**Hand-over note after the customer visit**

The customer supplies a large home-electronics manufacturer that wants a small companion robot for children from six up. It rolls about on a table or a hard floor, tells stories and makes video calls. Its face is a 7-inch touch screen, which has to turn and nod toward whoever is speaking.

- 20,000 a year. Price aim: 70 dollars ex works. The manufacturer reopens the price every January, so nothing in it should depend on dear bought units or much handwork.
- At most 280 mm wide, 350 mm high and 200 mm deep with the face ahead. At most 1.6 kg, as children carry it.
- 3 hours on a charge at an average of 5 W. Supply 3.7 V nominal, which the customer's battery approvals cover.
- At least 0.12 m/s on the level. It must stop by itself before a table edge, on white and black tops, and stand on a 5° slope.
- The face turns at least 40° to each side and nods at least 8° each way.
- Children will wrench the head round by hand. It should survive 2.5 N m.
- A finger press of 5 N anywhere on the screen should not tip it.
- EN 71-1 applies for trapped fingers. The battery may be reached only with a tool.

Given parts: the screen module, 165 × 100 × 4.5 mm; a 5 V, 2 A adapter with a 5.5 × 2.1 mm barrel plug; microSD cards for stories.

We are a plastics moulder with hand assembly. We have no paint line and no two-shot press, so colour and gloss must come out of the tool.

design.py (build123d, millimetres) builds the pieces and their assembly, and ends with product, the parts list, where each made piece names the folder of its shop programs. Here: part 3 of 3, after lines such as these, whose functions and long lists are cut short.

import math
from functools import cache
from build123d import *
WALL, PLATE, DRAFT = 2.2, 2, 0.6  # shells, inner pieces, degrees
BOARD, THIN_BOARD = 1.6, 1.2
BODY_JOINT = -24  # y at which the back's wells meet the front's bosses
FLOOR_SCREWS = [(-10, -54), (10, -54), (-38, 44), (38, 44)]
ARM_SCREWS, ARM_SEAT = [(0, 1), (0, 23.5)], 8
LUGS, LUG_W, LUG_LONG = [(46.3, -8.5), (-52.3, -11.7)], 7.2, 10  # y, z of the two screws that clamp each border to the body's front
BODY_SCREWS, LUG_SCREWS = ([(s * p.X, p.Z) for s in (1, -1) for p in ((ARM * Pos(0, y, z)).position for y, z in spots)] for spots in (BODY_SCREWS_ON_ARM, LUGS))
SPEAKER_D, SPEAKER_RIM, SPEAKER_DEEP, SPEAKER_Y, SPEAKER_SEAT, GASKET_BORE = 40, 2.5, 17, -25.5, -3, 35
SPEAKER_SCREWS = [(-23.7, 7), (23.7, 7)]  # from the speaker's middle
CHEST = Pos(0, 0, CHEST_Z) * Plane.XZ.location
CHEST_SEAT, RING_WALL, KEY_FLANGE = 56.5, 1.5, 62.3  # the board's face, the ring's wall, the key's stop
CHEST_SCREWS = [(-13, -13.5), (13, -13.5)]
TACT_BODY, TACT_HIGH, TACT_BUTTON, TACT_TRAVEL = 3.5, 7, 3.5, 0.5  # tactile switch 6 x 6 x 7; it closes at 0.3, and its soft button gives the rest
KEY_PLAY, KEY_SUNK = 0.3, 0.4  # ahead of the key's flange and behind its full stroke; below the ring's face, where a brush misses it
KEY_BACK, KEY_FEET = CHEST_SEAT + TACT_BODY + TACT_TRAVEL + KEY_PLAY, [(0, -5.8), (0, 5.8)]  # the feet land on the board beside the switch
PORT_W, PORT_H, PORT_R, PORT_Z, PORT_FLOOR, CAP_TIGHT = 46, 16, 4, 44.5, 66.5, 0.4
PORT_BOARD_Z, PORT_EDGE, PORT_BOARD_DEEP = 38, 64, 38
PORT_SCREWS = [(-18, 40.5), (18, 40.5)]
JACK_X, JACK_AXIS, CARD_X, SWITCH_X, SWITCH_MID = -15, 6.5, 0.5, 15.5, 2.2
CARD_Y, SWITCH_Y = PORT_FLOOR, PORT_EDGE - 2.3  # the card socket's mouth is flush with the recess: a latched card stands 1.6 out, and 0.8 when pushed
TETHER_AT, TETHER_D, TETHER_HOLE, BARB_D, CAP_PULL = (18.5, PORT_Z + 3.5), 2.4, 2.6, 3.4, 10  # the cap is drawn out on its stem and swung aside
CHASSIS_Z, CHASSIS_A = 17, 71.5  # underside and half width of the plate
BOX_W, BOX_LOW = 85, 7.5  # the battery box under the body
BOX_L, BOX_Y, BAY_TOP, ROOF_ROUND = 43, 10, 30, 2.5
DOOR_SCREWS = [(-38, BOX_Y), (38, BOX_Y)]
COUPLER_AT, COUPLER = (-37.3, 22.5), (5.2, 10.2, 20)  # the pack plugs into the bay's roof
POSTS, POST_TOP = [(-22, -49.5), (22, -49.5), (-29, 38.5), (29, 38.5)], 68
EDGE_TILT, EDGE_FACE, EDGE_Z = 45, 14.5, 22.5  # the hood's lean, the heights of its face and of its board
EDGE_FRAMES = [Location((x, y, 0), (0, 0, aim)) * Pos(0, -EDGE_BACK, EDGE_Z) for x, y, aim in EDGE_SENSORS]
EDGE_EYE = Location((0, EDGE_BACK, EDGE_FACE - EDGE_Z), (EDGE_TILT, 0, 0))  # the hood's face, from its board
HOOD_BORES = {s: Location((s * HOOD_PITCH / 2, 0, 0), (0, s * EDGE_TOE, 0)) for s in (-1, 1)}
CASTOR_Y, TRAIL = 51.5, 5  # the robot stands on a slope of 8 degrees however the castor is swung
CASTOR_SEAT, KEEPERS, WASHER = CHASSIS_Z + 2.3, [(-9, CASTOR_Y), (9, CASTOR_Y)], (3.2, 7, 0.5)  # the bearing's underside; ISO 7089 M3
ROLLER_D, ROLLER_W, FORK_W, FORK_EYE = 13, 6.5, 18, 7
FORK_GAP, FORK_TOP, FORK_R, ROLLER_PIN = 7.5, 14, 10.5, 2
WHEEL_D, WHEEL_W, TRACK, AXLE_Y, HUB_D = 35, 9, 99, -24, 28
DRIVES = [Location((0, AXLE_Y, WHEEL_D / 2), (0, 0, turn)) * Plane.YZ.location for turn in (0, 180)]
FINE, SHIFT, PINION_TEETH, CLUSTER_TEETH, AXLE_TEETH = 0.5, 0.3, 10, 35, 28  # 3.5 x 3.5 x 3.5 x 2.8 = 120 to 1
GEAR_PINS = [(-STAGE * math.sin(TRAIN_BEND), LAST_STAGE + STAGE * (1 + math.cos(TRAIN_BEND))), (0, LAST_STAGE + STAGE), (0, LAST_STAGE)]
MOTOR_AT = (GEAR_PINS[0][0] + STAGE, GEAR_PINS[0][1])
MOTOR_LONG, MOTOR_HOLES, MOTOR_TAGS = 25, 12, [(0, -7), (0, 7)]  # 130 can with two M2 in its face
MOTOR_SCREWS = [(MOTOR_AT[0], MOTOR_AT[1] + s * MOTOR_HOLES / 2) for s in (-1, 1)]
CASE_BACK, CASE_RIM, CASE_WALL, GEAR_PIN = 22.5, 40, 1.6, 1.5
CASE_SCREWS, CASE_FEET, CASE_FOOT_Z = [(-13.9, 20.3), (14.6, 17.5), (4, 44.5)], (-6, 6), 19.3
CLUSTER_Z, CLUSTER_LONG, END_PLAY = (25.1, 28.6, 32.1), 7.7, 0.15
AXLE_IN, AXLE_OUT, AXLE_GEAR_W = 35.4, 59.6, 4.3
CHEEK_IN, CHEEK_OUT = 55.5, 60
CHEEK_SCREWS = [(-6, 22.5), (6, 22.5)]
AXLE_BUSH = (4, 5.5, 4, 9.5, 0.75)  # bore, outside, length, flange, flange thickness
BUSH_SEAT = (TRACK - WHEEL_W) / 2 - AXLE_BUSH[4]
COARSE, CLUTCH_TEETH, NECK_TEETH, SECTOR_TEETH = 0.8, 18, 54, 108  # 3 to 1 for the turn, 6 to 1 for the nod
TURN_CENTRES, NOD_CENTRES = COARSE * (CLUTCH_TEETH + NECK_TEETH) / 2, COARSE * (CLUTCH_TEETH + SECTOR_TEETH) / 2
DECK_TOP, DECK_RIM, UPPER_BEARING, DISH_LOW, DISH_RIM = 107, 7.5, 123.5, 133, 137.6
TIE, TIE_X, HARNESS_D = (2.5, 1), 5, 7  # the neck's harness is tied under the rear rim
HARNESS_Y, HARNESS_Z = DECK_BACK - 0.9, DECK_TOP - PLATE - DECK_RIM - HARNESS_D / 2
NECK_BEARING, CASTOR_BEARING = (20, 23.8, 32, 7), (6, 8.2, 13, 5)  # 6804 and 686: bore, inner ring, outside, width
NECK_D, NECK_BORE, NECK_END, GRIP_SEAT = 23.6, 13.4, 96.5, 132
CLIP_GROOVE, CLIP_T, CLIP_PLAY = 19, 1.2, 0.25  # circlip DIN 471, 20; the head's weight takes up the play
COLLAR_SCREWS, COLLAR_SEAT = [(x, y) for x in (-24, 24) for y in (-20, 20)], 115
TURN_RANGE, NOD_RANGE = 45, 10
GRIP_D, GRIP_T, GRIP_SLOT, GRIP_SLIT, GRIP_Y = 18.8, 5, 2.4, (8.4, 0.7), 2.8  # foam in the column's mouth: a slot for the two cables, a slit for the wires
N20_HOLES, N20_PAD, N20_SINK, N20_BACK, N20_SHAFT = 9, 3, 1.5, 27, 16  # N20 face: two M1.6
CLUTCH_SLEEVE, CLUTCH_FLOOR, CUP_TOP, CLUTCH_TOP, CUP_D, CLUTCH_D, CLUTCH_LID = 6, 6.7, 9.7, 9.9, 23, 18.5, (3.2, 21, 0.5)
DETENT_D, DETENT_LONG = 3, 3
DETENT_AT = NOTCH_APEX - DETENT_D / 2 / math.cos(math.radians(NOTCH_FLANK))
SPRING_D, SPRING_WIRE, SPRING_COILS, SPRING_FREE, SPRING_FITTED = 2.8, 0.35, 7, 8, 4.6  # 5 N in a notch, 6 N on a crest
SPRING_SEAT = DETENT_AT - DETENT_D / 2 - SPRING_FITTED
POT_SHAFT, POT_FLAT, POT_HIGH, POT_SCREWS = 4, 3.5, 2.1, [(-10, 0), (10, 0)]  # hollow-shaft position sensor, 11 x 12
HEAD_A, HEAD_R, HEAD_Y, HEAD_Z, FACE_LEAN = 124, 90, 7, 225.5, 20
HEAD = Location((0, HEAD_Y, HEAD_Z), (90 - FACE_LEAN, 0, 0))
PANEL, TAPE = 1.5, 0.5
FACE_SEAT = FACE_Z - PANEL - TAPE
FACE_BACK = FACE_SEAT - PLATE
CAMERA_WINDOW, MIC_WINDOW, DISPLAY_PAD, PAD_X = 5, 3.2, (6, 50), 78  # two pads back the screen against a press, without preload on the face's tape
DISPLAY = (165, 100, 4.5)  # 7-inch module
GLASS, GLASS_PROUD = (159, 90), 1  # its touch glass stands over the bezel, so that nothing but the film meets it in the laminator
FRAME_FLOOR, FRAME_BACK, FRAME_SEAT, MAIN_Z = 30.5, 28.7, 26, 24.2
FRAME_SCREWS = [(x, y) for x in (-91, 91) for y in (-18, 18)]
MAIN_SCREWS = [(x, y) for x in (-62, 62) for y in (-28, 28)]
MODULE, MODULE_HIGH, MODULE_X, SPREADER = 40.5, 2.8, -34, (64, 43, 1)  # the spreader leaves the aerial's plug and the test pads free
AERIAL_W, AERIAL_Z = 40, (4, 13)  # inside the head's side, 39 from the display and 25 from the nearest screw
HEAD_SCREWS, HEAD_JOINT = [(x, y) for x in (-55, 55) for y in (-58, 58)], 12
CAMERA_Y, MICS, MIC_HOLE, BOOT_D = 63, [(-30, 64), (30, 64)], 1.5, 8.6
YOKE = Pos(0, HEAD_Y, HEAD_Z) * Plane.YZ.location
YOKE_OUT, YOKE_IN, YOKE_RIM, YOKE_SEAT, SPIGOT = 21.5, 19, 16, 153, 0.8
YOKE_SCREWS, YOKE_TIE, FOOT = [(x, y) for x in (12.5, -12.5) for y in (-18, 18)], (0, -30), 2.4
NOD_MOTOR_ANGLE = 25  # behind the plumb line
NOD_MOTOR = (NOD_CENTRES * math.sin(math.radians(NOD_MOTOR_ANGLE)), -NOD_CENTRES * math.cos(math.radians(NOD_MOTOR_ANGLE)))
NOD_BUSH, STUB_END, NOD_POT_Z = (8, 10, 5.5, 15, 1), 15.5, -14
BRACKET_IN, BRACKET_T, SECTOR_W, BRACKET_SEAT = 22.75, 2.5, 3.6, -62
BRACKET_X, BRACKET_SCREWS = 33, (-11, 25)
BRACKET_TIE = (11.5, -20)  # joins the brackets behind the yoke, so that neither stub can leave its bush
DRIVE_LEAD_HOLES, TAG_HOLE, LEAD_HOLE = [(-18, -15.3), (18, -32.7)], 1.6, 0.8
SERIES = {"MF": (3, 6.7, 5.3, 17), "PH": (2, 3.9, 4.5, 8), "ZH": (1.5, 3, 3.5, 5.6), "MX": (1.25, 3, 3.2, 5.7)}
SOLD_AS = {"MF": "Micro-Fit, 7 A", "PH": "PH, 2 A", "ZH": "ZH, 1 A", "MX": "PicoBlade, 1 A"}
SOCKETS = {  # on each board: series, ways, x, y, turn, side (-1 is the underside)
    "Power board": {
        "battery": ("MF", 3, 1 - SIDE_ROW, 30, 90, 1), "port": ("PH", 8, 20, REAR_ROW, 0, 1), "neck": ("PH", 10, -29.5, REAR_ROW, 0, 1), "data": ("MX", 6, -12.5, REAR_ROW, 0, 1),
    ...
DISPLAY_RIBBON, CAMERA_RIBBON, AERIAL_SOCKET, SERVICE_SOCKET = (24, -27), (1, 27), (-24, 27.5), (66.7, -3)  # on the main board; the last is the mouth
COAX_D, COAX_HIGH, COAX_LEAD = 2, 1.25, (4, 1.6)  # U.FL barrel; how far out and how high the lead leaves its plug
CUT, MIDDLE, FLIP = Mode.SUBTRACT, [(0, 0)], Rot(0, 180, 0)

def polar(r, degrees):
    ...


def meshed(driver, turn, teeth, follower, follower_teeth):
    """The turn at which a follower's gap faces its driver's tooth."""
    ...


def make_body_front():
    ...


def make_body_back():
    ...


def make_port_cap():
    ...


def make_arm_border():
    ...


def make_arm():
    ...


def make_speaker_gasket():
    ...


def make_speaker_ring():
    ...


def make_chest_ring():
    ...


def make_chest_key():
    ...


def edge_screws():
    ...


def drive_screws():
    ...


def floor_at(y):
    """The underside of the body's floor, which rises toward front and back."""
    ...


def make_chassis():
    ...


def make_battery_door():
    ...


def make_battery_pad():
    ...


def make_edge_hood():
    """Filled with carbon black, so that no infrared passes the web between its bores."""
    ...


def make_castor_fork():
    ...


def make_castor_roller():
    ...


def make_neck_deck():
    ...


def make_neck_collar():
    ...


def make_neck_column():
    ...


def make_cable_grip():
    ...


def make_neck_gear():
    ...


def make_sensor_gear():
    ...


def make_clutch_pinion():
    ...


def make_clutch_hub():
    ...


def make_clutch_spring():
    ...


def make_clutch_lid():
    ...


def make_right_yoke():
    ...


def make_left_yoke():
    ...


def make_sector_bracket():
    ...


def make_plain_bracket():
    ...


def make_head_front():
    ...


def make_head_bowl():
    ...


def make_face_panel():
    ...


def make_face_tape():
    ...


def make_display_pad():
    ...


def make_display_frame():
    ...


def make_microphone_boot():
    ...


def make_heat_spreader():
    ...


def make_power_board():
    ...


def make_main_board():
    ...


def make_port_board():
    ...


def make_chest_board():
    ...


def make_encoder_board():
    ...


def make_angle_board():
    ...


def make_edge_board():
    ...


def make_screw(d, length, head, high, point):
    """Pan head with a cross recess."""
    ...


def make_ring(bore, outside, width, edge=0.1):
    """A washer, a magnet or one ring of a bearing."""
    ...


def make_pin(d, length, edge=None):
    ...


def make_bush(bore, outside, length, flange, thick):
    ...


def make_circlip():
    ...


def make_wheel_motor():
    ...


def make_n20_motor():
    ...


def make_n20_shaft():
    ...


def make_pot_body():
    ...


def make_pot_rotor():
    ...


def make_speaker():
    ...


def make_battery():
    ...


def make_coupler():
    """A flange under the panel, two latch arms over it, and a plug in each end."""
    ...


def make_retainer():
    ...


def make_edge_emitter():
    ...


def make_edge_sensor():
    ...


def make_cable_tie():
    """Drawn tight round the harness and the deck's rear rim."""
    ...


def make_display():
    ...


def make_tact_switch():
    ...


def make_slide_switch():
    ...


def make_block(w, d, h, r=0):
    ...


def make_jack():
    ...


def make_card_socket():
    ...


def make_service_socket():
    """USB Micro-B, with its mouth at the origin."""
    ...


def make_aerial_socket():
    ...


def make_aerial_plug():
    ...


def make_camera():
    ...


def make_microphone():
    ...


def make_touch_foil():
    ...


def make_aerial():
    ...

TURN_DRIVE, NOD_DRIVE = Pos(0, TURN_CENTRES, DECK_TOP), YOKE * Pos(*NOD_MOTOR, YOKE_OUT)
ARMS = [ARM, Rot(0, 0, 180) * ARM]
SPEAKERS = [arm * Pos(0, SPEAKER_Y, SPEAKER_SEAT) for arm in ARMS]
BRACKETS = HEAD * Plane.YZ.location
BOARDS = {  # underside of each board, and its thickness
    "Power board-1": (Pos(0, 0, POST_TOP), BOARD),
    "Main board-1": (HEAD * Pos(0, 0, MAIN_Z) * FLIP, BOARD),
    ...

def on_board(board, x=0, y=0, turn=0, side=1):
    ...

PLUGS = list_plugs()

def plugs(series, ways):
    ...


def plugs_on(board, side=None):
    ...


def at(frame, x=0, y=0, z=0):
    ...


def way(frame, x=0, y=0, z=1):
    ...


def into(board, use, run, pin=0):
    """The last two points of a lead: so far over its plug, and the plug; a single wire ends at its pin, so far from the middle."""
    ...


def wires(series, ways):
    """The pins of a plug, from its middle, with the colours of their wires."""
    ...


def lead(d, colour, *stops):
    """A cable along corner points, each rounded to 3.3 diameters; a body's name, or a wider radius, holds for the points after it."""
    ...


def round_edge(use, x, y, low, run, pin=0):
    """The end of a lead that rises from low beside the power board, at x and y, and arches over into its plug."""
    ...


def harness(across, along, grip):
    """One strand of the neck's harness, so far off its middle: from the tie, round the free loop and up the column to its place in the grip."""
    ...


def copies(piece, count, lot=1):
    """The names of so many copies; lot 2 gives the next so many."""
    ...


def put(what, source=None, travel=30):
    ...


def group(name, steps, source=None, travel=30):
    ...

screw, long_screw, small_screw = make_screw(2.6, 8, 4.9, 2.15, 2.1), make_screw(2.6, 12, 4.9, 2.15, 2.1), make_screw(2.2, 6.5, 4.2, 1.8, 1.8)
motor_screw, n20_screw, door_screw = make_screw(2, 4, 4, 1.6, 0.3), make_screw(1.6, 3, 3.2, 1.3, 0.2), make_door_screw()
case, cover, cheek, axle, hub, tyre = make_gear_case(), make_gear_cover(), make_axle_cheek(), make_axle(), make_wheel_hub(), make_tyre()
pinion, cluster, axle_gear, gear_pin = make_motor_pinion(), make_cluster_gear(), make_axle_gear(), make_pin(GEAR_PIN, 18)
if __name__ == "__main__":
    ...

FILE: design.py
    motor, motor_shaft, magnet, encoder = make_wheel_motor(), make_pin(2, MOTOR_LONG + 15), make_ring(1.95, 9, 2.5), make_encoder_board()
    axle_bush, nod_bush = make_bush(*AXLE_BUSH), make_bush(*NOD_BUSH)
    edge_hood, edge_emitter, edge_sensor = make_edge_hood(), make_edge_emitter(), make_edge_sensor()
    border, arm_dome, speaker, speaker_ring = make_arm_border(), make_arm(), make_speaker(), make_speaker_ring()

    n20, n20_shaft, clutch_pinion, clutch_hub = make_n20_motor(), make_n20_shaft(), make_clutch_pinion(), make_clutch_hub()
    detent, clutch_spring, clutch_lid = make_pin(DETENT_D, DETENT_LONG, 0.15), make_clutch_spring(), make_clutch_lid()
    angle_board, pot, pot_rotor, boot, microphone = make_angle_board(), make_pot_body(), make_pot_rotor(), make_microphone_boot(), make_microphone()
    (neck_inner, neck_outer), (castor_inner, castor_outer) = [(make_ring(d, ring, w), make_ring(ring + 0.06, outside, w, 0.3)) for d, ring, outside, w in (NECK_BEARING, CASTOR_BEARING)]
    washer, retainer, gasket, display_pad, edge_board = make_ring(*WASHER, 0.02), make_retainer(), make_speaker_gasket(), make_display_pad(), make_edge_board()
    bearing_seats, castor_top = (DECK_TOP - NECK_BEARING[3], UPPER_BEARING), CASTOR_SEAT + CASTOR_BEARING[3]

    third = meshed((0, 0), 0, AXLE_TEETH, GEAR_PINS[2], PINION_TEETH)
    second = meshed(GEAR_PINS[2], third, CLUSTER_TEETH, GEAR_PINS[1], PINION_TEETH)
    first = meshed(GEAR_PINS[1], second, CLUSTER_TEETH, GEAR_PINS[0], PINION_TEETH)
    rotor = meshed(GEAR_PINS[0], first, CLUSTER_TEETH, MOTOR_AT, PINION_TEETH)
    sensor_turn = meshed((0, 0), 0, NECK_TEETH, (0, -TURN_CENTRES), CLUTCH_TEETH)  # meshed with the wiper near its middle: 300 of its 333 degrees are used
    neck_drives = [TURN_DRIVE, NOD_DRIVE]
    clutches = [TURN_DRIVE * Rot(0, 0, meshed((0, 0), 0, NECK_TEETH, (0, TURN_CENTRES), CLUTCH_TEETH)),
                NOD_DRIVE * Rot(0, 0, meshed((0, 0), NOD_MOTOR_ANGLE - 90, SECTOR_TEETH, NOD_MOTOR, CLUTCH_TEETH))]
    detents = [place * Rot(0, 0, turn) for place in clutches for turn in (0, 180)]
    spring_seats = [place * Pos(SPRING_SEAT, 0, CLUTCH_FLOOR + END_PLAY + SPRING_D / 2) * Plane.YZ.location for place in detents]
    roller = Pos(0, CASTOR_Y + TRAIL, ROLLER_D / 2) * Plane.YZ.location
    module, coupler = on_board("Main board-1", MODULE_X), Pos(*COUPLER_AT, BAY_TOP + PLATE / 2)
    switch, coax = on_board("Port board-1", SWITCH_X, SWITCH_Y), on_board("Main board-1", *AERIAL_SOCKET)

    assembly = Compound(children=[
        Pos() * make_chassis(),  # Chassis-1
        Pos() * make_body_front(),  # Body front-1
        Pos() * make_body_back(),  # Body back-1
        *[Location((x, BODY_JOINT + PLATE, z), (-90, 0, 0)) * screw for x, z in BODY_SCREWS],  # Body screw
        *[Pos(x, y, floor_at(y)) * FLIP * screw for x, y in FLOOR_SCREWS],  # Floor screw
        *[arm * border for arm in ARMS],  # Arm border
        *[Location((x, LUG_LONG / 2, z), (-90, 0, 0)) * make_screw(2.6, 16, 4.9, 2.15, 2.1) for x, z in LUG_SCREWS],  # Lug screw
        *[arm * arm_dome for arm in ARMS],  # Arm
        *[arm * Pos(x, y, ARM_SEAT - PLATE) * FLIP * screw for arm in ARMS for x, y in ARM_SCREWS],  # Arm screw
        *[place * speaker for place in SPEAKERS],  # Speaker
        *[place * gasket for place in SPEAKERS],  # Speaker gasket
        *[place * Pos(0, 0, -SPEAKER_RIM) * speaker_ring for place in SPEAKERS],  # Speaker ring
        *[place * Pos(x, y, -SPEAKER_RIM - PLATE) * FLIP * screw for place in SPEAKERS for x, y in SPEAKER_SCREWS],  # Speaker screw
        CHEST * make_chest_ring(),  # Chest ring-1
        CHEST * make_chest_key(),  # Chest key-1
        BOARDS["Chest board-1"][0] * make_chest_board(),  # Chest board-1
        on_board("Chest board-1") * make_tact_switch(),  # Key switch-1
        on_board("Chest board-1") * Pos(0, 0, TACT_BODY - 0.8) * make_pin(TACT_BUTTON, TACT_HIGH - TACT_BODY + 0.8),  # Key switch button-1
        *[on_board("Chest board-1", x, y, side=-1) * screw for x, y in CHEST_SCREWS],  # Chest screw
        BOARDS["Port board-1"][0] * make_port_board(),  # Port board-1
        on_board("Port board-1", JACK_X, PORT_EDGE) * make_jack(),  # Charging socket-1
        on_board("Port board-1", CARD_X, CARD_Y) * make_card_socket(),  # Card socket-1
        switch * make_slide_switch(),  # Main switch-1
        switch * Pos(-1, 3.8, SWITCH_MID - 0.75) * make_block(2, 5, 1.5),  # Main switch lever-1
        *[on_board("Port board-1", x, y) * screw for x, y in PORT_SCREWS],  # Port screw
        Pos() * make_port_cap(),  # Port cap-1
        BOARDS["Power board-1"][0] * make_power_board(),  # Power board-1
        Pos(0, BOX_Y, BOX_LOW + PLATE) * make_battery(),  # Battery-1
        Pos(0, BOX_Y, BAY_TOP - 2) * make_battery_pad(),  # Battery pad-1
        coupler * make_coupler(),  # Battery coupler-1
        Pos(0, BOX_Y, BOX_LOW) * make_battery_door(),  # Battery door-1
        *[Pos(x, y, BOX_LOW + 0.25) * FLIP * door_screw for x, y in DOOR_SCREWS],  # Door screw
        *[frame * edge_board for frame in EDGE_FRAMES],  # Edge board
        *[frame * EDGE_EYE * edge_hood for frame in EDGE_FRAMES],  # Edge hood
        *[frame * edge_emitter for frame in EDGE_FRAMES],  # Edge emitter
        *[frame * edge_sensor for frame in EDGE_FRAMES],  # Edge sensor
        *[Pos(x, y, EDGE_Z + THIN_BOARD) * small_screw for x, y in edge_screws()],  # Edge screw
        Pos(0, CASTOR_Y) * make_castor_fork(),  # Castor fork-1
        roller * make_castor_roller(),  # Castor roller-1
        roller * Pos(0, 0, -FORK_W / 2) * make_pin(ROLLER_PIN, FORK_W),  # Roller pin-1
        Pos(0, CASTOR_Y, CASTOR_SEAT) * castor_inner,  # Castor bearing inner ring-1
        Pos(0, CASTOR_Y, CASTOR_SEAT) * castor_outer,  # Castor bearing outer ring-1
        Pos(0, CASTOR_Y, castor_top) * washer,  # Castor washer-1
        Pos(0, CASTOR_Y, castor_top + WASHER[2]) * screw,  # Castor screw-1
        *[Pos(x, y, CASTOR_SEAT) * FLIP * washer for x, y in KEEPERS],  # Castor washer
        *[Pos(x, y, CASTOR_SEAT - WASHER[2]) * FLIP * small_screw for x, y in KEEPERS],  # Keeper screw
        *[drive * case for drive in DRIVES],  # Gear case
        *[drive * cover for drive in DRIVES],  # Gear cover
        *[drive * cheek for drive in DRIVES],  # Axle cheek
        *[drive * Pos(*MOTOR_AT, CASE_BACK) * motor for drive in DRIVES],  # Wheel motor
        *[drive * Pos(*MOTOR_AT, CASE_BACK - MOTOR_LONG - 7) * motor_shaft for drive in DRIVES],  # Wheel motor shaft
        *[drive * Pos(*MOTOR_AT, CASE_BACK - MOTOR_LONG - 6.6) * magnet for drive in DRIVES],  # Encoder magnet
        *[BOARDS[board][0] * encoder for board in copies("Encoder board", 2)],  # Encoder board
        *[drive * Location((*MOTOR_AT, CASE_BACK + PLATE + 0.4), (0, 0, rotor)) * pinion for drive in DRIVES],  # Motor pinion
        *[drive * Location((*pin, z), (0, 0, turn)) * cluster for drive in DRIVES for pin, z, turn in zip(GEAR_PINS, CLUSTER_Z, (first, second, third))],  # Cluster gear
        *[drive * Pos(*pin, CASE_BACK + 0.9) * gear_pin for drive in DRIVES for pin in GEAR_PINS],  # Gear pin
        *[drive * Pos(0, 0, AXLE_IN) * axle_gear for drive in DRIVES],  # Axle gear
        *[drive * Pos(0, 0, AXLE_IN) * axle for drive in DRIVES],  # Axle
        *[drive * seat * axle_bush for drive in DRIVES for seat in (Pos(0, 0, BUSH_SEAT), Pos(0, 0, CHEEK_IN) * FLIP)],  # Axle bush
        *[drive * Pos(0, 0, TRACK / 2) * hub for drive in DRIVES],  # Wheel hub
        *[drive * Pos(0, 0, TRACK / 2) * tyre for drive in DRIVES],  # Tyre
        *[drive * Pos(x, y, CASE_BACK + PLATE) * motor_screw for drive in DRIVES for x, y in MOTOR_SCREWS],  # Motor screw
        *[drive * Pos(x, y, CASE_RIM + PLATE) * small_screw for drive in DRIVES for x, y in CASE_SCREWS],  # Cover screw
        *[drive * Pos(x, y, CHEEK_IN + SPIGOT + 1.6) * screw for drive in DRIVES for x, y in CHEEK_SCREWS],  # Cheek screw
        *[Pos(x, y, CHASSIS_Z) * FLIP * screw for x, y in drive_screws()],  # Drive screw
        Pos() * make_neck_deck(),  # Neck deck-1
        Pos() * make_neck_collar(),  # Neck collar-1
        Pos() * make_neck_column(),  # Neck column-1
        Pos(0, 0, GRIP_SEAT) * make_cable_grip(),  # Cable grip-1
        Pos(TIE_X, 0, 0) * make_cable_tie(),  # Cable tie-1
        *[Pos(x, y, POST_TOP - PLATE) * FLIP * long_screw for x, y in POSTS],  # Deck screw
        *[Pos(x, y, COLLAR_SEAT - PLATE) * FLIP * screw for x, y in COLLAR_SCREWS],  # Collar screw
        *[Pos(0, 0, z) * neck_inner for z in bearing_seats],  # Neck bearing inner ring
        *[Pos(0, 0, z) * neck_outer for z in bearing_seats],  # Neck bearing outer ring
        Pos(0, 0, bearing_seats[0] - CLIP_PLAY - CLIP_T) * make_circlip(),  # Circlip-1
        Pos(0, 0, DECK_TOP) * make_neck_gear(),  # Neck gear-1
        Location((0, -TURN_CENTRES, DECK_TOP), (0, 0, sensor_turn)) * make_sensor_gear(),  # Sensor gear-1
        *[place * Pos(0, 0, -N20_PAD) * n20 for place in neck_drives],  # Neck motor
        *[place * Pos(0, 0, -N20_PAD) * n20_shaft for place in clutches],  # Neck motor shaft
        *[place * Pos(s * N20_HOLES / 2, 0, -N20_SINK) * n20_screw for place in neck_drives for s in (-1, 1)],  # Neck motor screw
        *[place * clutch_pinion for place in clutches],  # Clutch pinion
        *[place * clutch_hub for place in clutches],  # Clutch hub
        *[place * Pos(DETENT_AT, 0, CLUTCH_FLOOR) * detent for place in detents],  # Clutch roller
        *[place * clutch_spring for place in spring_seats],  # Clutch spring
        *[place * Pos(0, 0, CLUTCH_TOP) * clutch_lid for place in clutches],  # Clutch lid
        *[place * Pos(0, 0, CLUTCH_TOP + CLUTCH_LID[2]) * retainer for place in clutches],  # Clutch retainer
        *[BOARDS[board][0] * angle_board for board in copies("Angle board", 2)],  # Angle board
        *[on_board(board) * pot for board in copies("Angle board", 2)],  # Potentiometer
        *[on_board(board, turn=turn) * pot_rotor for board, turn in zip(copies("Angle board", 2), (-sensor_turn, 90 - FACE_LEAN))],  # Potentiometer rotor
        *[on_board(board, x, y) * small_screw for board in copies("Angle board", 2) for x, y in POT_SCREWS],  # Angle screw
        YOKE * make_right_yoke(),  # Right yoke-1
        YOKE * make_left_yoke(),  # Left yoke-1
        *[Pos(x, HEAD_Y + y, YOKE_SEAT + FOOT) * screw for x, y in YOKE_SCREWS],  # Yoke screw
        YOKE * Pos(*YOKE_TIE, -PLATE) * FLIP * screw,  # Yoke screw-5
        *[YOKE * side * Pos(0, 0, YOKE_OUT) * nod_bush for side in (Pos(), FLIP)],  # Nod bush
        BRACKETS * make_sector_bracket(),  # Sector bracket-1
        BRACKETS * make_plain_bracket(),  # Plain bracket-1
        *[HEAD * Pos(s * BRACKET_X, y, BRACKET_SEAT + FOOT) * screw for s in (1, -1) for y in BRACKET_SCREWS],  # Bracket screw
        BRACKETS * Pos(*BRACKET_TIE, -PLATE) * FLIP * screw,  # Bracket screw-5
        HEAD * make_head_bowl(),  # Head bowl-1
        HEAD * make_head_front(),  # Head front-1
        *[HEAD * Pos(x, y, HEAD_JOINT - PLATE) * FLIP * screw for x, y in HEAD_SCREWS],  # Head screw
        HEAD * make_touch_foil(),  # Touch foil-1
        HEAD * Pos(0, 0, FACE_SEAT + TAPE) * make_face_panel(),  # Face panel-1
        HEAD * Pos(0, 0, FACE_SEAT) * make_face_tape(),  # Face tape-1
        HEAD * Pos(0, 0, FACE_SEAT) * make_block(*GLASS, TAPE, 1),  # Bonding film-1
        HEAD * Pos(0, 0, FACE_SEAT - DISPLAY[2]) * make_display(),  # Display-1
        *[HEAD * Pos(s * PAD_X, 0, FRAME_FLOOR) * display_pad for s in (1, -1)],  # Display pad
        HEAD * make_display_frame(),  # Display frame-1
        *[HEAD * Pos(x, y, FRAME_SEAT - PLATE) * FLIP * screw for x, y in FRAME_SCREWS],  # Frame screw
        HEAD * Pos(0, CAMERA_Y, FRAME_FLOOR) * make_camera(),  # Camera-1
        *[HEAD * Pos(x, y, FACE_BACK) * boot for x, y in MICS],  # Microphone boot
        *[HEAD * Pos(x, y, FACE_BACK - 1) * microphone for x, y in MICS],  # Microphone
        BOARDS["Main board-1"][0] * make_main_board(),  # Main board-1
        *[on_board("Main board-1", x, y) * small_screw for x, y in MAIN_SCREWS],  # Board screw
        module * make_block(MODULE, MODULE, MODULE_HIGH, 0.5),  # Android module-1
        module * Pos(0, 0, MODULE_HIGH) * make_block(MODULE - 4, MODULE - 4, TAPE, 1),  # Thermal pad-1
        module * Pos(0, 0, MODULE_HIGH + TAPE) * make_heat_spreader(),  # Heat spreader-1
        on_board("Main board-1", *DISPLAY_RIBBON) * make_block(14, 5.6, 2),  # Display socket-1
        on_board("Main board-1", *CAMERA_RIBBON) * make_block(12, 5.6, 2),  # Camera socket-1
        on_board("Main board-1", *SERVICE_SOCKET) * make_service_socket(),  # Service socket-1
        coax * make_aerial_socket(),  # Aerial socket-1
        coax * make_aerial_plug(),  # Aerial plug-1
        HEAD * make_aerial(),  # Aerial-1
        *plugs("MF", 3),  # Plug MF3
        *plugs("PH", 10),  # Plug PH10
        *plugs("PH", 8),  # Plug PH8
        *plugs("PH", 2),  # Plug PH2
        *plugs("ZH", 3),  # Plug ZH3
        *plugs("MX", 6),  # Plug MX6
        *plugs("MX", 4),  # Plug MX4
        *plugs("MX", 3),  # Plug MX3
        *plugs("MX", 2),  # Plug MX2
    ])

    white, dark, black, natural = "#f4f4f6 plastic", "#232326 plastic", "black plastic", "#ece8dc plastic"
    made = {
        **dict.fromkeys(["Body front", "Body back", "Arm", "Head front", "Head bowl", "Neck collar"], ("ABS", white)),
        **dict.fromkeys(["Speaker ring", "Chassis", "Battery door", "Gear case", "Gear cover", "Axle cheek", "Neck deck", "Display frame"], ("ABS", dark)),
        **dict.fromkeys(["Right yoke", "Left yoke", "Sector bracket", "Plain bracket"], ("PA6-GF30", "#55585e plastic")),
        **dict.fromkeys(["Cluster gear", "Clutch pinion", "Clutch hub", "Sensor gear", "Neck column"], ("acetal (POM)", white)),
        **dict.fromkeys(["Motor pinion", "Axle gear", "Neck gear"], ("PA6", natural)),
        **dict.fromkeys(SOCKETS, ("FR4", "green")),
        "Arm border": ("ABS", "#48484b plastic"), "Chest ring": ("PC", "#fff0cf plastic"), "Chest key": ("PC", "#2e2e2c plastic"), "Port cap": ("TPE", white),
        "Castor fork": ("acetal (POM)", black), "Castor roller": ("PA6", black), "Clutch spring": ("spring steel", "steel"), "Clutch lid": ("PET", black),
        "Wheel hub": ("ABS", "#b8babd plastic"), "Tyre": ("TPE", "black rubber"), "Edge hood": ("TPE", "black rubber"),
        "Axle": ("stainless steel 303", "stainless steel"), "Heat spreader": ("aluminium 1050-H14", "aluminium"), "Microphone boot": ("silicone", "black rubber"),
        "Face panel": ("acrylic", "#000000 clear"),  # smoked: only the lit screen shows through
        "Face tape": ("foam", "#020203 plastic"), **dict.fromkeys(["Display pad", "Battery pad", "Speaker gasket", "Cable grip"], ("foam", black)),
    }
    standard = {
        **{f"{use} screw": "TAPPING 2.6x8" for use in ("Body", "Floor", "Arm", "Speaker", "Chest", "Port", "Castor", "Cheek", "Drive", "Collar", "Yoke", "Bracket", "Head", "Frame")},
        **{f"{use} screw": "TAPPING 2.2x6.5" for use in ("Edge", "Keeper", "Cover", "Angle", "Board")},
        **{f"{use} bearing {ring} ring": size for use, size in (("Neck", "BEARING 6804"), ("Castor", "BEARING 686")) for ring in ("inner", "outer")},
        "Motor screw": "ISO7045 M2x4", "Neck motor screw": "ISO7045 M1.6x3",  # bought with a nylon locking patch
        "Deck screw": "TAPPING 2.6x12", "Lug screw": "TAPPING 2.6x16", "Gear pin": "ISO2338 1.5x18", "Castor washer": "ISO7089 M3",
    }
    motor_name = "brushed DC motor FF-130, double shaft, knurled in front, 3.7 V, 9600 rpm, 0.7 mN m, stall 2.8 mN m at 1.1 A"
    n20_name = "micro metal gear motor N20, D shaft 3 x 16, 3 V, 30 rpm, 0.06 N m, stall 0.2 N m at 0.5 A"
    pot_name = "hollow-shaft potentiometer SV01, 10k linear, 333 deg"
    tact_name = "tactile push switch 6 x 6 with a soft button, SMD, 7 high, 2.6 N, 12 V 0.05 A"
    slide_name = "OS102011MA1Q angled slide switch, 2 mm travel, 12 V 0.1 A"
    units = {  # name as sold, material, finish, grams
        "Wheel motor": (motor_name, "steel", "zinc steel", 17), "Wheel motor shaft": (motor_name, "steel", "steel", 1),
        "Neck motor": (n20_name, "steel", "zinc steel", 8.5), "Neck motor shaft": (n20_name, "steel", "steel", 1.5),
        "Potentiometer": (pot_name, "pps", black, 0.3), "Potentiometer rotor": (pot_name, "pps", white, 0.06),
        "Key switch": (tact_name, "pa6", black, 0.25), "Key switch button": (tact_name, "pom", "grey plastic", 0.05),
        "Main switch": (slide_name, "steel", "zinc steel", 0.5), "Main switch lever": (slide_name, "pom", black, 0.03),
        "Encoder magnet": ("push-on bonded ferrite ring magnet 9 x 2 x 2.5, 6 poles", "ferrite", "black ferrite", 0.55),
        "Axle bush": ("flanged plain bush 4 x 5.5 x 4, flange 9.5, plastic", "filled pa6 with solid lubricant", "dark grey plastic", 0.12),
        "Nod bush": ("flanged plain bush 8 x 10 x 5.5, flange 15, plastic", "filled pa6 with solid lubricant", "dark grey plastic", 0.37),
        "Circlip": ("shaft circlip DIN 471 20 x 1.2, groove 19 x 1.3", "spring steel", "blackened spring steel", 1.3),
        "Roller pin": ("knurled pin 2 x 18, knurl 2.2 x 4 at one end", "stainless steel", "stainless steel", 0.45),
        "Door screw": ("countersunk tapping screw ISO 7050, 2.2 x 8", "steel", "blackened steel", 0.25),
        "Speaker": ("round loudspeaker 40 x 17, 4 ohm, 3 W", "steel", "#303033 paint", 28),
        "Battery": ("lithium-ion battery pack, two 18650 in parallel, 3.7 V, 5 Ah, 7 A, with protection board and thermistor", "lithium cells in a sleeve", "#2a62c9 plastic", 98),
        "Battery coupler": ("snap-in panel connector for a 2 mm wall, Micro-Fit, 3 pitch, 3 ways, 7 A, with a keyed plug in each end", "pa66", natural, 0.9),
        "Clutch retainer": ("push-on retaining clip for a 3 mm shaft, 9.7 across", "spring steel", "blackened spring steel", 0.1),
        "Clutch roller": ("cylindrical bearing roller 3 x 3, hardened and ground", "bearing steel", "steel", 0.16),
        "Bonding film": ("optically clear adhesive film for a 7 inch screen, 0.5 thick", "acrylic", "clear", 7),
        "Edge emitter": ("SFH 4350 infrared LED, 3 mm, 850 nm, half angle 13 deg, 200 mW/sr at 1.5 V 100 mA", "epoxy", "clear", 0.1),
        "Edge sensor": ("SFH 309 FA-5 infrared phototransistor, 3 mm, with daylight filter, half angle 12 deg", "epoxy", black, 0.1),
        "Cable tie": ("cable tie 2.5 x 100, nylon, 80 N", "pa66", natural, 0.2),
        "Display": ("7 inch LCD touch display module 1024 x 600, MIPI, 165 x 100 x 4.5, 3.7 V 1.5 W", "glass", "#03203f plastic", 125),
        "Camera": ("camera module 2 MP, MIPI, 8.5 x 8.5", "lcp", black, 0.6),
        "Microphone": ("6027 electret microphone, omnidirectional, 2 V", "aluminium", "aluminium", 0.25),
        "Touch foil": ("self-adhesive copper foil touch electrode 44 x 20", "copper on polyester", "copper", 0.6),
        "Aerial": ("self-adhesive flexible antenna 2.4 GHz, 40 x 9, on a coaxial lead", "polyimide", black, 0.3),
        "Aerial plug": ("U.FL coaxial plug", "brass", "brass", 0.06), "Aerial socket": ("U.FL coaxial socket", "brass", "brass", 0.03),
        "Service socket": ("USB Micro-B socket, with through-hole legs", "stainless steel", "stainless steel", 0.25),
        "Android module": ("Android system-on-module with Wi-Fi, 40.5 x 40.5 x 2.8, 3.7 V 2 W", "glass epoxy under a shield", "nickel", 10),
        "Thermal pad": ("adhesive thermal pad 36.5 x 36.5 x 0.5", "filled acrylic", "grey plastic", 1.2),
        "Charging socket": ("DC-005 power jack for a 5.5 x 2.1 plug, 5 V 2.5 A", "pbt", black, 1.4),
        "Card socket": ("microSD card socket DM3AT, push-push", "stainless steel", "stainless steel", 0.6),
        "Display socket": ("ribbon socket 0.5 pitch, 20 ways", "lcp", natural, 0.25), "Camera socket": ("ribbon socket 0.5 pitch, 16 ways", "lcp", natural, 0.21),
        **{f"Plug {series}{ways}": (f"keyed connector {SOLD_AS[series]}, {SERIES[series][0]} pitch, {ways} ways, header and plug", "pa66", natural, round(0.05 * ways * SERIES[series][0], 2))
           for sockets in SOCKETS.values() for series, ways, *_ in sockets.values()},
    }
    pieces = {
        **{name: {"folder": name.lower().replace(" ", "_"), "material": material, "finish": finish} for name, (material, finish) in made.items()},
        **{name: {"bought": size} for name, size in standard.items()},
        **{name: dict(zip(("bought", "material", "finish", "grams"), row)) for name, row in units.items()},
    }
    pieces["Wheel motor"]["threads"] = [{"male": False, "d": 2, "pitch": 0.4, "from": [0, s * MOTOR_HOLES / 2, 0], "to": [0, s * MOTOR_HOLES / 2, -3]} for s in (-1, 1)]
    pieces["Neck motor"]["threads"] = [{"male": False, "d": 1.6, "pitch": 0.35, "from": [s * N20_HOLES / 2, 0, 0], "to": [s * N20_HOLES / 2, 0, -1.5]} for s in (-1, 1)]
    for name in ("Circlip", "Clutch retainer", "Cable tie"):
        pieces[name]["flexible"] = True
    for name in ("Floor screw", "Cheek screw", "Drive screw"):
        pieces[name]["finish"] = "blackened steel"
    pieces["Door screw"]["threads"] = [{"male": True, "d": 2.2, "pitch": -0.8, "from": [0, 0, -1], "to": [0, 0, -8]}]

    up, down, right, left, ahead, behind = Vector(0, 0, 1), Vector(0, 0, -1), Vector(1, 0, 0), Vector(-1, 0, 0), Vector(0, -1, 0), Vector(0, 1, 0)
    face, sides = way(HEAD), list(zip((1, 2), ("right", "left"), DRIVES))  # as one faces the robot
    board_parts = {"Main board-1": ["Android module-1", "Display socket-1", "Camera socket-1", "Aerial socket-1", "Service socket-1"], "Port board-1": ["Charging socket-1", "Card socket-1", "Main switch-1"],
                   "Chest board-1": ["Key switch-1"], **{f"Angle board-{k}": [f"Potentiometer-{k}"] for k in (1, 2)}, **{f"Encoder board-{k}": [f"Wheel motor-{k}"] for k in (1, 2)},
                   **{f"Edge board-{k}": [f"Edge emitter-{k}", f"Edge sensor-{k}"] for k, _ in enumerate(EDGE_FRAMES, 1)}}

    def hinge(name, on, moves, frame, **more):
        return {"name": name, "type": "hinge", "on": on, "moves": moves, "at": at(frame), "axis": way(frame), **more}

    def clutch(k):
        return [f"Neck motor shaft-{k}", *[f"Clutch {piece}-{k}" for piece in ("hub", "lid", "retainer", "pinion")], *copies("Clutch roller", 2, k), *copies("Clutch spring", 2, k)]

    def drive_steps(k, out):
        wheel = [put(f"Wheel hub-{k}"), {"put": [f"Tyre-{k}"], "in_place": "poured"}, put(f"Axle-{k}", -out)]  # the tyre is injected over the hub
        inner_bush, outer_bush = copies("Axle bush", 2, k)
        return [
            put(f"Gear case-{k}"), put([f"Wheel motor-{k}", f"Wheel motor shaft-{k}"], -out, 45), put(copies("Motor screw", 2, k), out),
            *group(f"encoder {k}", [put(f"Encoder board-{k}"), put(plugs_on(f"Encoder board-{k}"), -out)], -out), put(f"Encoder magnet-{k}", -out),
            put(f"Motor pinion-{k}", out), put(copies("Gear pin", 3, k), out), *[put(gear, out) for gear in copies("Cluster gear", 3, k)],
            *group(f"cover {k}", [put(f"Gear cover-{k}"), put(inner_bush, out), *group(f"wheel {k}", wheel, out), put(f"Axle gear-{k}", -out)], out),
            put(copies("Cover screw", 3, k), out), *group(f"cheek {k}", [put(f"Axle cheek-{k}"), put(outer_bush, -out)], out), put(copies("Cheek screw", 2, k), out)]

    def neck_drive_steps(k, out, wheel):
        return [put([f"Neck motor-{k}", f"Neck motor shaft-{k}"], -out, 50), put(copies("Neck motor screw", 2, k), out), put(wheel, out),
                *[put(copies(f"Clutch {piece}", count, k), out) for piece, count in (("pinion", 1), ("hub", 1), ("roller", 2), ("spring", 2), ("lid", 1), ("retainer", 1))]]

    def angle_steps(k, out):
        board = [put(f"Angle board-{k}"), put([f"Potentiometer-{k}", f"Potentiometer rotor-{k}"], out), put(plugs_on(f"Angle board-{k}"), out)]
        return [*group(f"angle sensor {k}", board, out, 40), put(copies("Angle screw", 2, k), out, 40)]

    def edge_steps(k):
        # Both cases are pushed home in the hood before their leads are soldered.
        eye = EDGE_FRAMES[k - 1] * EDGE_EYE
        pair = [put(f"Edge hood-{k}"), put(f"Edge emitter-{k}", way(eye * HOOD_BORES[-1])), put(f"Edge sensor-{k}", way(eye * HOOD_BORES[1]))]
        board = [put(f"Edge board-{k}"), *group(f"edge pair {k}", pair, down), put(plugs_on(f"Edge board-{k}"), up)]
        return [*group(f"edge sensor {k}", board, up, 60), put(f"Edge screw-{k}", up, 55)]

    def arm_steps(k, out):
        return [put(f"Arm border-{k}"), put(f"Arm-{k}", out), put(copies("Arm screw", 2, k), -out),
                *group(f"speaker {k}", [put(f"Speaker-{k}"), put(f"Speaker gasket-{k}", out)], -out), put(f"Speaker ring-{k}", -out), put(copies("Speaker screw", 2, k), -out)]

    # The screen is laminated flat: the film is rolled onto the panel, and the display is pressed on under vacuum, autoclaved and tested before it meets the shell.
    screen_steps = [put("Face panel-1"), put("Bonding film-1", -face), put("Face tape-1", -face), put("Display-1", -face)]
    face_steps = [
        put("Head front-1"), put(["Touch foil-1", "Aerial-1"], -face, 45), *group("screen", screen_steps, face), put("Camera-1", -face, 45),
        put(copies("Microphone boot", 2), -face, 45), put(copies("Microphone", 2), -face, 45),
        *group("frame", [put("Display frame-1"), put(copies("Display pad", 2), face)], -face, 45), put(copies("Frame screw", 4), -face, 40),
        *group("computer", [put("Main board-1"), put(board_parts["Main board-1"] + plugs_on("Main board-1"), -face), put("Thermal pad-1", -face), put("Heat spreader-1", -face)], -face, 40),
        put(copies("Board screw", 4), -face, 40), put("Aerial plug-1", -face, 40)]
    head_steps = [
        put("Neck column-1"), put("Cable grip-1", up),
        *group("right yoke", [put("Right yoke-1"), put("Nod bush-1", right)], up), put(copies("Yoke screw", 2), up, 95), *neck_drive_steps(2, right, "Sector bracket-1"),
        {"group": "left yoke", "steps": [put("Left yoke-1"), put("Nod bush-2", left), *angle_steps(2, right)]}, {"put": ["@left yoke"], "path": [[0, 0, 1.5], [-40, 0, 0]]},
        put(copies("Yoke screw", 2, 2), up, 95), put("Yoke screw-5", left, 35), put("Plain bracket-1", left), put("Bracket screw-5", left, 35),
        put("Head bowl-1", -face, 120), put(copies("Bracket screw", 4), face, 100),
        *group("face", face_steps, face, 60), put(copies("Head screw", 4), -face, 110)]
    neck_steps = [
        put("Neck deck-1"), put(["Neck bearing inner ring-1", "Neck bearing outer ring-1"], up), *neck_drive_steps(1, up, "Neck gear-1"), put("Sensor gear-1", up), *angle_steps(1, down),
        *group("collar", [put("Neck collar-1"), put(["Neck bearing inner ring-2", "Neck bearing outer ring-2"], down)], up), put(copies("Collar screw", 4), down, 55),
        *group("head", head_steps, up, 50), put("Circlip-1", down, 35), {"put": ["Cable tie-1"], "in_place": "tied"}]
    chest_steps = [put("Chest board-1"), put(["Key switch-1", "Key switch button-1"], ahead), put(plugs_on("Chest board-1"), behind)]
    power, main = "Power board-1", "Main board-1"
    ribbon, poles = MAIN_Z - BOARD - 1, wires("PH", 2)

    product = {
        "name": "Desk companion robot",
        "yearly": 20000,
        "pieces": pieces,

        "bodies": {
            "body": ["Chassis-1"],
            **{f"{side} wheel": [f"{piece}-{k}" for piece in ("Axle", "Axle gear", "Wheel hub", "Tyre")] for k, side, _ in sides},
            **{f"{side} cluster {n}": [gear] for k, side, _ in sides for n, gear in enumerate(copies("Cluster gear", 3, k), 1)},
            **{f"{side} rotor": [f"{piece}-{k}" for piece in ("Wheel motor shaft", "Motor pinion", "Encoder magnet")] for k, side, _ in sides},
            "castor": ["Castor fork-1", "Roller pin-1", "Castor bearing inner ring-1", "Castor washer-1", "Castor screw-1"],
            "roller": ["Castor roller-1"],
            "neck": ["Neck column-1", "Cable grip-1", "Neck gear-1", "Circlip-1", *copies("Neck bearing inner ring", 2), "Right yoke-1", "Left yoke-1", *copies("Yoke screw", 5), *copies("Nod bush", 2),
                     "Neck motor-2", *copies("Neck motor screw", 2, 2), "Angle board-2", "Potentiometer-2", *plugs_on("Angle board-2"), *copies("Angle screw", 2, 2)],
            "turn pinion": clutch(1),
            "sensor gear": ["Sensor gear-1", "Potentiometer rotor-1"],
            "nod pinion": clutch(2),
            "head": [*[f"{piece}-1" for piece in ("Head bowl", "Head front", "Sector bracket", "Plain bracket", "Touch foil", "Face panel", "Face tape", "Bonding film", "Display", "Display frame",
                                                  "Camera", "Main board", "Thermal pad", "Heat spreader", "Aerial", "Aerial plug")], *board_parts[main], *plugs_on(main), "Potentiometer rotor-2", "Bracket screw-5",
                     *copies("Display pad", 2), *copies("Microphone", 2), *copies("Microphone boot", 2), *[copy for use in ("Bracket", "Head", "Frame", "Board") for copy in copies(f"{use} screw", 4)]],
            "key": ["Chest key-1"],
            "key button": ["Key switch button-1"],
            "switch lever": ["Main switch lever-1"],
            "port cap": ["Port cap-1"],
        },
        "joins": [
            # Flats carry the torque. The hub lies between two bushes, the gear between a post and the cover, the clutch under its retainer.
            *[[f"{a}-{k}", f"{b}-{k}", how] for k in (1, 2) for a, b, how in (
                ("Tyre", "Wheel hub", "overmould"), ("Wheel hub", "Axle", "press"), ("Axle gear", "Axle", "press"), ("Encoder magnet", "Wheel motor shaft", "press"),
                ("Clutch hub", "Neck motor shaft", "press"), ("Clutch retainer", "Neck motor shaft", "press"), ("Microphone", "Microphone boot", "press"))],
            *[[f"Motor pinion-{k}", f"Wheel motor shaft-{k}", "press"] for k in (1, 2)], ["Roller pin-1", "Castor fork-1", "press"],
            # Each bush's flange is shut in by the shoulder that runs against it.
            *[[bush, f"{seat}-{k}", "press"] for k in (1, 2) for bush, seat in zip(copies("Axle bush", 2, k), ("Gear cover", "Axle cheek"))],
            ["Nod bush-1", "Right yoke-1", "press"], ["Nod bush-2", "Left yoke-1", "press"],
            *[[copy, "Head front-1", "press"] for copy in copies("Microphone boot", 2)], ["Cable grip-1", "Neck column-1", "press"], ["Battery coupler-1", "Chassis-1", "snap"],
            ["Cable tie-1", "Neck deck-1", "tie"], ["Neck gear-1", "Neck column-1", "press"], ["Aerial plug-1", "Aerial socket-1", "press"],
            *[[f"Edge {piece}-{k}", f"Edge hood-{k}", "press"] for k, _ in enumerate(EDGE_FRAMES, 1) for piece in ("emitter", "sensor")],
            *[[part, board, "solder"] for board in BOARDS for part in board_parts.get(board, []) + plugs_on(board)],
            # Self-adhesive pieces. The film leaves no air between panel and screen, so that a touch is sensed.
            *[[f"Speaker gasket-{k}", f"Speaker-{k}", "glue"] for k in (1, 2)], *[[copy, "Display frame-1", "glue"] for copy in copies("Display pad", 2)],
            *[[f"{a}-1", f"{b}-1", "glue"] for a, b in (
                ("Face panel", "Face tape"), ("Face tape", "Head front"), ("Bonding film", "Face panel"), ("Display", "Bonding film"),
                ("Aerial", "Head front"), ("Touch foil", "Head front"), ("Thermal pad", "Android module"), ("Heat spreader", "Thermal pad"), ("Battery pad", "Chassis"))],
        ],
        "joints": [
            hinge("head turn", "body", "neck", Pos(0, 0, UPPER_BEARING), range=[-TURN_RANGE, TURN_RANGE]),  # the hard stops lie 5 degrees further
            hinge("head nod", "neck", "head", YOKE, range=[-NOD_RANGE, NOD_RANGE]),  # just beyond, the ends of the head's slot meet the column
            *[hinge(f"{side} wheel", "body", f"{side} wheel", drive * Pos(0, 0, TRACK / 2), axis=right) for _, side, drive in sides],
            *[hinge(f"{side} cluster {n}", "body", f"{side} cluster {n}", drive * Pos(*pin, z), axis=right) for _, side, drive in sides for n, pin, z in zip((1, 2, 3), GEAR_PINS, CLUSTER_Z)],
            *[hinge(f"{side} rotor", "body", f"{side} rotor", drive * Pos(*MOTOR_AT, CASE_BACK), axis=right) for _, side, drive in sides],
            hinge("castor swivel", "body", "castor", Pos(0, CASTOR_Y, CASTOR_SEAT)),
            hinge("castor roller", "castor", "roller", roller),
            hinge("turn pinion", "body", "turn pinion", TURN_DRIVE),
            hinge("sensor gear", "body", "sensor gear", Pos(0, -TURN_CENTRES, DECK_TOP)),
            hinge("nod pinion", "neck", "nod pinion", NOD_DRIVE),
            {"name": "key", "type": "slide", "on": "body", "moves": "key", "at": at(CHEST, z=KEY_FLANGE), "axis": behind, "range": [-KEY_PLAY, TACT_TRAVEL]},
            {"name": "key button", "type": "slide", "on": "body", "moves": "key button", "at": at(CHEST, z=KEY_BACK), "axis": behind, "range": [0, TACT_TRAVEL]},
            {"name": "main switch", "type": "slide", "on": "body", "moves": "switch lever", "at": at(switch, -1, 2, SWITCH_MID), "axis": right, "range": [0, 2]},
            {"name": "port cap", "type": "turn-slide", "on": "body", "moves": "port cap", "at": [TETHER_AT[0], PORT_FLOOR - PLATE / 2, TETHER_AT[1]], "axis": behind,
             "range": {"slide": [0, CAP_PULL], "turn": [0, 150]}, "after": {"port cap.slide": CAP_PULL}, "holds_by": ["Port cap-1", "Body back-1"]},  # sticks by its skirt
        ],
        # Pressed in, the key's feet stop on the board, which the deck backs; the switch takes only its own spring's force
        "stops": [{"joint": "key", "at": -KEY_PLAY, "between": ["Chest key-1", "Chest ring-1"]}, {"joint": "key", "at": TACT_TRAVEL, "between": ["Chest key-1", "Chest board-1"]},
                  {"joint": "port cap.slide", "at": CAP_PULL, "between": ["Port cap-1", "Body back-1"]}],
        "followers": [{"joint": "key button", "between": ["Key switch button-1", "Chest key-1"], "toward": -1}],  # the switch's own spring returns both
        "springs": [{"copy": copy, "from": [body, at(seat)], "to": [body, at(seat, z=SPRING_FITTED)]}
                    for copy, seat, body in zip(copies("Clutch spring", 4), spring_seats, ["turn pinion"] * 2 + ["nod pinion"] * 2)],
        "couples": [
            *[{"follows": f"{side} {follows}", "drive": f"{side} {drive}", "ratio": -teeth / PINION_TEETH, "between": between} for k, side, _ in sides for follows, drive, teeth, between in (
                ("cluster 3", "wheel", AXLE_TEETH, [f"Cluster gear-{3 * k}", f"Axle gear-{k}"]),
                ("cluster 2", "cluster 3", CLUSTER_TEETH, [f"Cluster gear-{3 * k - 1}", f"Cluster gear-{3 * k}"]),
                ("cluster 1", "cluster 2", CLUSTER_TEETH, [f"Cluster gear-{3 * k - 2}", f"Cluster gear-{3 * k - 1}"]),
                ("rotor", "cluster 1", CLUSTER_TEETH, [f"Motor pinion-{k}", f"Cluster gear-{3 * k - 2}"]))],
            {"follows": "turn pinion", "drive": "head turn", "ratio": -NECK_TEETH / CLUTCH_TEETH, "between": ["Clutch pinion-1", "Neck gear-1"]},
            {"follows": "sensor gear", "drive": "head turn", "ratio": -NECK_TEETH / CLUTCH_TEETH, "between": ["Sensor gear-1", "Neck gear-1"]},
            {"follows": "nod pinion", "drive": "head nod", "ratio": -SECTOR_TEETH / CLUTCH_TEETH, "between": ["Clutch pinion-2", "Sector bracket-1"]},
        ],
        "drives": [  # a spur stage passes 90%; the wheels' peak is 70% of stall, the head's is set by the clutches
            *[{"joint": f"{side} wheel", "by": [f"Wheel motor-{k}", f"Wheel motor shaft-{k}"], "rated": 0.05, "peak": 0.15, "speed": 480} for k, side, _ in sides],
            {"joint": "head turn", "by": ["Neck motor-1", "Neck motor shaft-1"], "rated": 0.15, "peak": 0.27, "speed": 45},
            {"joint": "head nod", "by": ["Neck motor-2", "Neck motor shaft-2"], "rated": 0.3, "peak": 0.54, "speed": 30},
        ],
        "rolls": {"along": ahead, "wheels": [["right wheel", "Tyre-1"], ["left wheel", "Tyre-2"], ["castor roller", "Castor roller-1"]]},
        # Rails: VIN 5 V 2 A from the charging socket to the charger U4, which also works from a stray 9 or 12 V adapter;
        #   VBAT 3.7 V from the pack through 7 A plugs and a 6 A fuse; VPATH from U4, which feeds the robot first and charges with what is left;
        #   VSYS 3.7 V behind the main transistor, 4.8 A at most (wheels 1.6, neck 0.8, head with sound 2.1, the rest 0.3); +3V3 0.06 A from U5.
        #   In the head, +4V 0.9 A from the main board's step-up converter feeds the module and the display; it holds while VSYS sags to 2.8 V there,
        #   as it does at 4.8 A from a pack at 3.4 V. Only the amplifier runs on VSYS itself. Level shifters join the module's 1.8 V pads to all 3.3 V logic.
        # Wheel motors: driver U2 (1.5 A), limited to 0.8 A each, and their Hall encoders: timer inputs; cables "drive 1" and "drive 2".
        # Turn and nod motors: driver U3, limited to 0.4 A each; cables "turn motor" and "nod motor".
        # Potentiometers and edge sensors: analogue inputs of U1; cables "turn angle", "nod angle" and "edge 1" to "edge 6".
        #   U1 flashes the edge sensors' diodes (EMIT, 0.1 A for 0.3 ms in every 3, only while it drives) and reads them lit and dark.
        #   Only the difference counts as desk, so that daylight, a dazzled sensor or a broken lead stop the robot.
        # U1 starts and brakes at 1.2 m/s2, as the castor lifts at 1.8: on an edge, a stall or a tilt of 3 degrees it stops within 10 mm. It backs at half speed (3 mm).
        # The chest key cuts both drivers by itself through a diode. U1 reads it on a line of its own: a press stops, resumes or wakes,
        #   a long one works the module's power key; cable "chest", which also feeds the ring's lamps.
        # When the main switch is turned off, U1 holds the main transistor on until Android has shut down.
        # Head: cable "neck", whose 10-way plug fits no other socket, carries VSYS on three cores each way and both speaker pairs, which go on by "speaker 1" and "speaker 2";
        #   cable "data" the serial lines, the power key and the USB pair, which goes on by "port" to the card reader.
        # Display, camera, microphones, touch foil and aerial: each on its own lead to the main board, whose service socket, behind a TVS array, flashes the module with the face off.
        "cables": [
            # The pack's lead lies along it, long enough to lift the pack out before it is unplugged.
            *[lead(1.5, colour, (30, BOX_Y + 16.2, 11.8), *[(x, BOX_Y + 17.1 + 0.51 * pin, BOX_LOW + PLATE + 0.8) for x in (27, COUPLER_AT[0])], at(coupler, 0, pin, -COUPLER[2] / 2))
              for pin, colour in wires("MF", 3)],
            *[lead(1.5, colour, *[at(coupler, 0, pin, COUPLER[2] / 2 + run) for run in (0, 4)], *round_edge("battery", -49, 30 + pin, 62, 5, pin)) for pin, colour in wires("MF", 3)],
            lead(3, "black", *into("Port board-1", "power", 7.2)[::-1], *round_edge("port", 0, 56, 64, 10)),
            *[lead(2.2, colour, *into(f"Encoder board-{k}", "power", 7.6)[::-1], (*hole, 83), *into(power, f"drive {k}", 7.7)) for k, hole, colour in zip((1, 2), DRIVE_LEAD_HOLES, ("orange", "yellow"))],
            *[lead(0.8, colour, *into(f"Edge board-{k + (s < 0)}", "power", 5 - s * pin, pin)[::-1], *[(s * a, b + pin, c - s * pin) for a, b, c in by], *round_edge(f"edge {k + (s < 0)}", s * 47, y + pin, 60, 4, pin))
              for k, by, y in ((1, [], -47), (3, [], 12), (5, [(36, 51, 35), (50, 35, 38)], 19)) for s in (1, -1) for pin, colour in wires("MX", 3)],
            # The speakers' leads hang in a loop, and are plugged in before each arm goes on.
            *[lead(1.1, colour, at(place, 3 * s * side, -15.5, -9.5), at(place, 3 * s * side, -15.5, -20), (side * 26, 1 + s, 36), (side * 26, 1 + s, 60), *round_edge(f"speaker {k}", side * 47.5, s - 1, 62, 3.7, s))
              for k, side, place in zip((1, 2), (1, -1), SPEAKERS) for s, colour in poles],
            # The chest lead is 150 long: it is plugged in with the body's front held 90 off, and its slack then hangs before the posts.
            *[lead(0.8, colour, *into("Chest board-1", "power", 5, pin)[::-1], *[(3.5 - pin, y, z) for y, z in ((-44.6, 72.2), (-60, 72.2), (-60, 38 - pin))], (28, -58, 38 - pin),
                   *round_edge("chest", 47 + pin, -36, 60, 5 + pin, pin)) for pin, colour in wires("MX", 4)],
            *[lead(0.9, colour, *into("Angle board-1", "power", 12 - pin, pin)[::-1], *into(power, "turn angle", 5.8 + pin, pin)) for pin, colour in wires("ZH", 3)],
            *[lead(1.1, colour, at(TURN_DRIVE, 4 * s, -0.9, 1 - N20_PAD - N20_BACK), (4 * s, 20 + s, 78), (20, 20 + s, 84), *into(power, "turn motor", 6, s)) for s, colour in poles],
            # In the head, the two cables lie in loops, so that the face is plugged in 100 off the bowl.
            *[lead(d, colour, *into(power, use, HARNESS_Z + along - PLUGS[power, use][2] - POST_TOP - BOARD)[::-1], (0, HARNESS_Y + across, HARNESS_Z + along), *harness(across, along, (0, grip)),
                   (0, grip - 1, 168), "head", *[at(HEAD, x, y + lift, z) for x, y, z in ((-12, -48, 16), (-76, -44, 14), (-76, -34, -28))], *into(main, use, 38))
              for use, d, colour, across, along, grip, lift in (("neck", 4, "black", -0.3, 1.45, -1.8, 7), ("data", 2.6, "grey", -1, -1.85, -5.2, 0))],
            *[lead(1.1, colour, *into(power, "nod motor", 8, s)[::-1], (s - 2, HARNESS_Y + across, HARNESS_Z + along), *harness(across, along, (s - 2.2, GRIP_Y)), (s - 2.2, GRIP_Y, 153), (-13.5, 17 + 3 * s, 168),
                   at(NOD_DRIVE, 4 * s, 0, -35), at(NOD_DRIVE, 4 * s, 0, -N20_PAD - N20_BACK)) for (s, colour), (across, along) in zip(poles, ((2.35, 1.3), (1.95, 0.15)))],
            *[lead(0.9, colour, *into(power, "nod angle", 8, pin)[::-1], (pin - 1, HARNESS_Y + across, HARNESS_Z + along), *harness(across, along, (2.2 + pin, GRIP_Y)), (2.2 + pin, GRIP_Y, 160), (6 + pin, pin - 1, 198),
                   *into("Angle board-2", "power", 12, pin)) for (pin, colour), (across, along) in zip(wires("ZH", 3), ((2.9, -0.3), (2.2, -1.1), (1.3, -1.6)))],
            lead(0.3, "orange", "head", *[at(HEAD, -DISPLAY_RIBBON[0], y, z) for y, z in ((-39, FACE_SEAT - DISPLAY[2]), (-39, ribbon), (DISPLAY_RIBBON[1] - 2.8, ribbon))]),
            lead(0.3, "orange", "head", *[at(HEAD, *p) for p in ((4.25, CAMERA_Y, 31), (7, CAMERA_Y, 31), (7, 60, 23), (-CAMERA_RIBBON[0], 40, ribbon), (-CAMERA_RIBBON[0], CAMERA_RIBBON[1] + 2.8, ribbon))]),
            *[lead(1.4, "grey", "head", at(HEAD, x, y, FACE_BACK - 3.8), at(HEAD, x, y, 12), *into(main, f"mic {k}", 7)) for k, (x, y) in enumerate(MICS, 1)],
            lead(1.2, "white", "head", at(HEAD, 0, *polar(HEAD_R - WALL - 0.35, 10)), at(HEAD, 0, 76, 12), at(HEAD, -12, 66, 4), *into(main, "crown", 13)),
            lead(1.1, "black", "head", *[at(coax, -COAX_LEAD[0] - run, 0, COAX_LEAD[1]) for run in (0, 14)],
                 *[at(HEAD, x, y, sum(AERIAL_Z) / 2) for x, y in ((85, 22), (108, 0), (HEAD_A - WALL - 0.9, 0))]),
        ],
        # Each lead is plugged into its small board before that is fitted, and the harness is threaded through the column before the grip.
        # The main board's plugs go in before the face does. The power board's all go in from above once the deck is on, the chest's and
        # the speakers' just before the body's front and the arms. These steps have no line of their own
        "order": [
            put("Chassis-1"), put(["Castor bearing inner ring-1", "Castor bearing outer ring-1"], down), put(["Castor washer-2", "Castor washer-3"], down), put(copies("Keeper screw", 2), down),
            *group("castor", [put("Castor fork-1"), put("Castor roller-1", down), put("Roller pin-1", right)], down), put("Castor washer-1", up, 55), put("Castor screw-1", up, 60),
            *[step for k, _ in enumerate(EDGE_FRAMES, 1) for step in edge_steps(k)],
            *group("drive block", [*group("right drive", drive_steps(1, right)), *group("left drive", drive_steps(2, left), left)], up, 75), put(copies("Drive screw", 4), down),
            *group("ports", [put("Port board-1"), put(["Charging socket-1", "Card socket-1", *plugs_on("Port board-1")], up), put(["Main switch-1", "Main switch lever-1"], up)], up, 40),
            put(copies("Port screw", 2), up, 45),
            *group("power", [put(power), put(plugs_on(power, 1), up), put(plugs_on(power, -1), down)], up),
            *group("neck", neck_steps, up), put(copies("Deck screw", 4), down, 80),
            put("Battery coupler-1", down, 45), put("Battery pad-1", down, 35), put("Battery-1", down, 35), put("Battery door-1", down), put(copies("Door screw", 2), down),
            *group("front", [put("Body front-1"), put("Chest ring-1", behind, 80), put("Chest key-1", behind, 80), *group("chest", chest_steps, behind, 80), put(copies("Chest screw", 2), behind, 70)], ahead, 90),
            put(copies("Floor screw", 2), down),
            *[step for k, arm in enumerate(ARMS, 1) for step in (*group(f"arm {k}", arm_steps(k, way(arm)), behind, 130), put(copies("Lug screw", 2, k), behind, 110))],
            put("Body back-1", behind, 125), put(copies("Body screw", 4), behind, 130), put(copies("Floor screw", 2, 2), down), put("Port cap-1", behind, 35),
        ],
        "show": [
            {"light": True, "move": {"head nod": -NOD_RANGE}, "seconds": 0.7},
            {"move": {"roll": 140, "head nod": 0}, "seconds": 1.3},
            {"move": {"head turn": TURN_RANGE}, "seconds": 1},
            {"move": {"head turn": -TURN_RANGE, "head nod": NOD_RANGE}, "seconds": 2},
            {"move": {"roll": 0, "head turn": 0, "head nod": 0}, "seconds": 1.3},
        ],
        "spec": {"size": [2 * HEAD_A, None, 315], "grams": 1400, "volts": 3.7, "watts": 5, "run_hours": 3},
    }
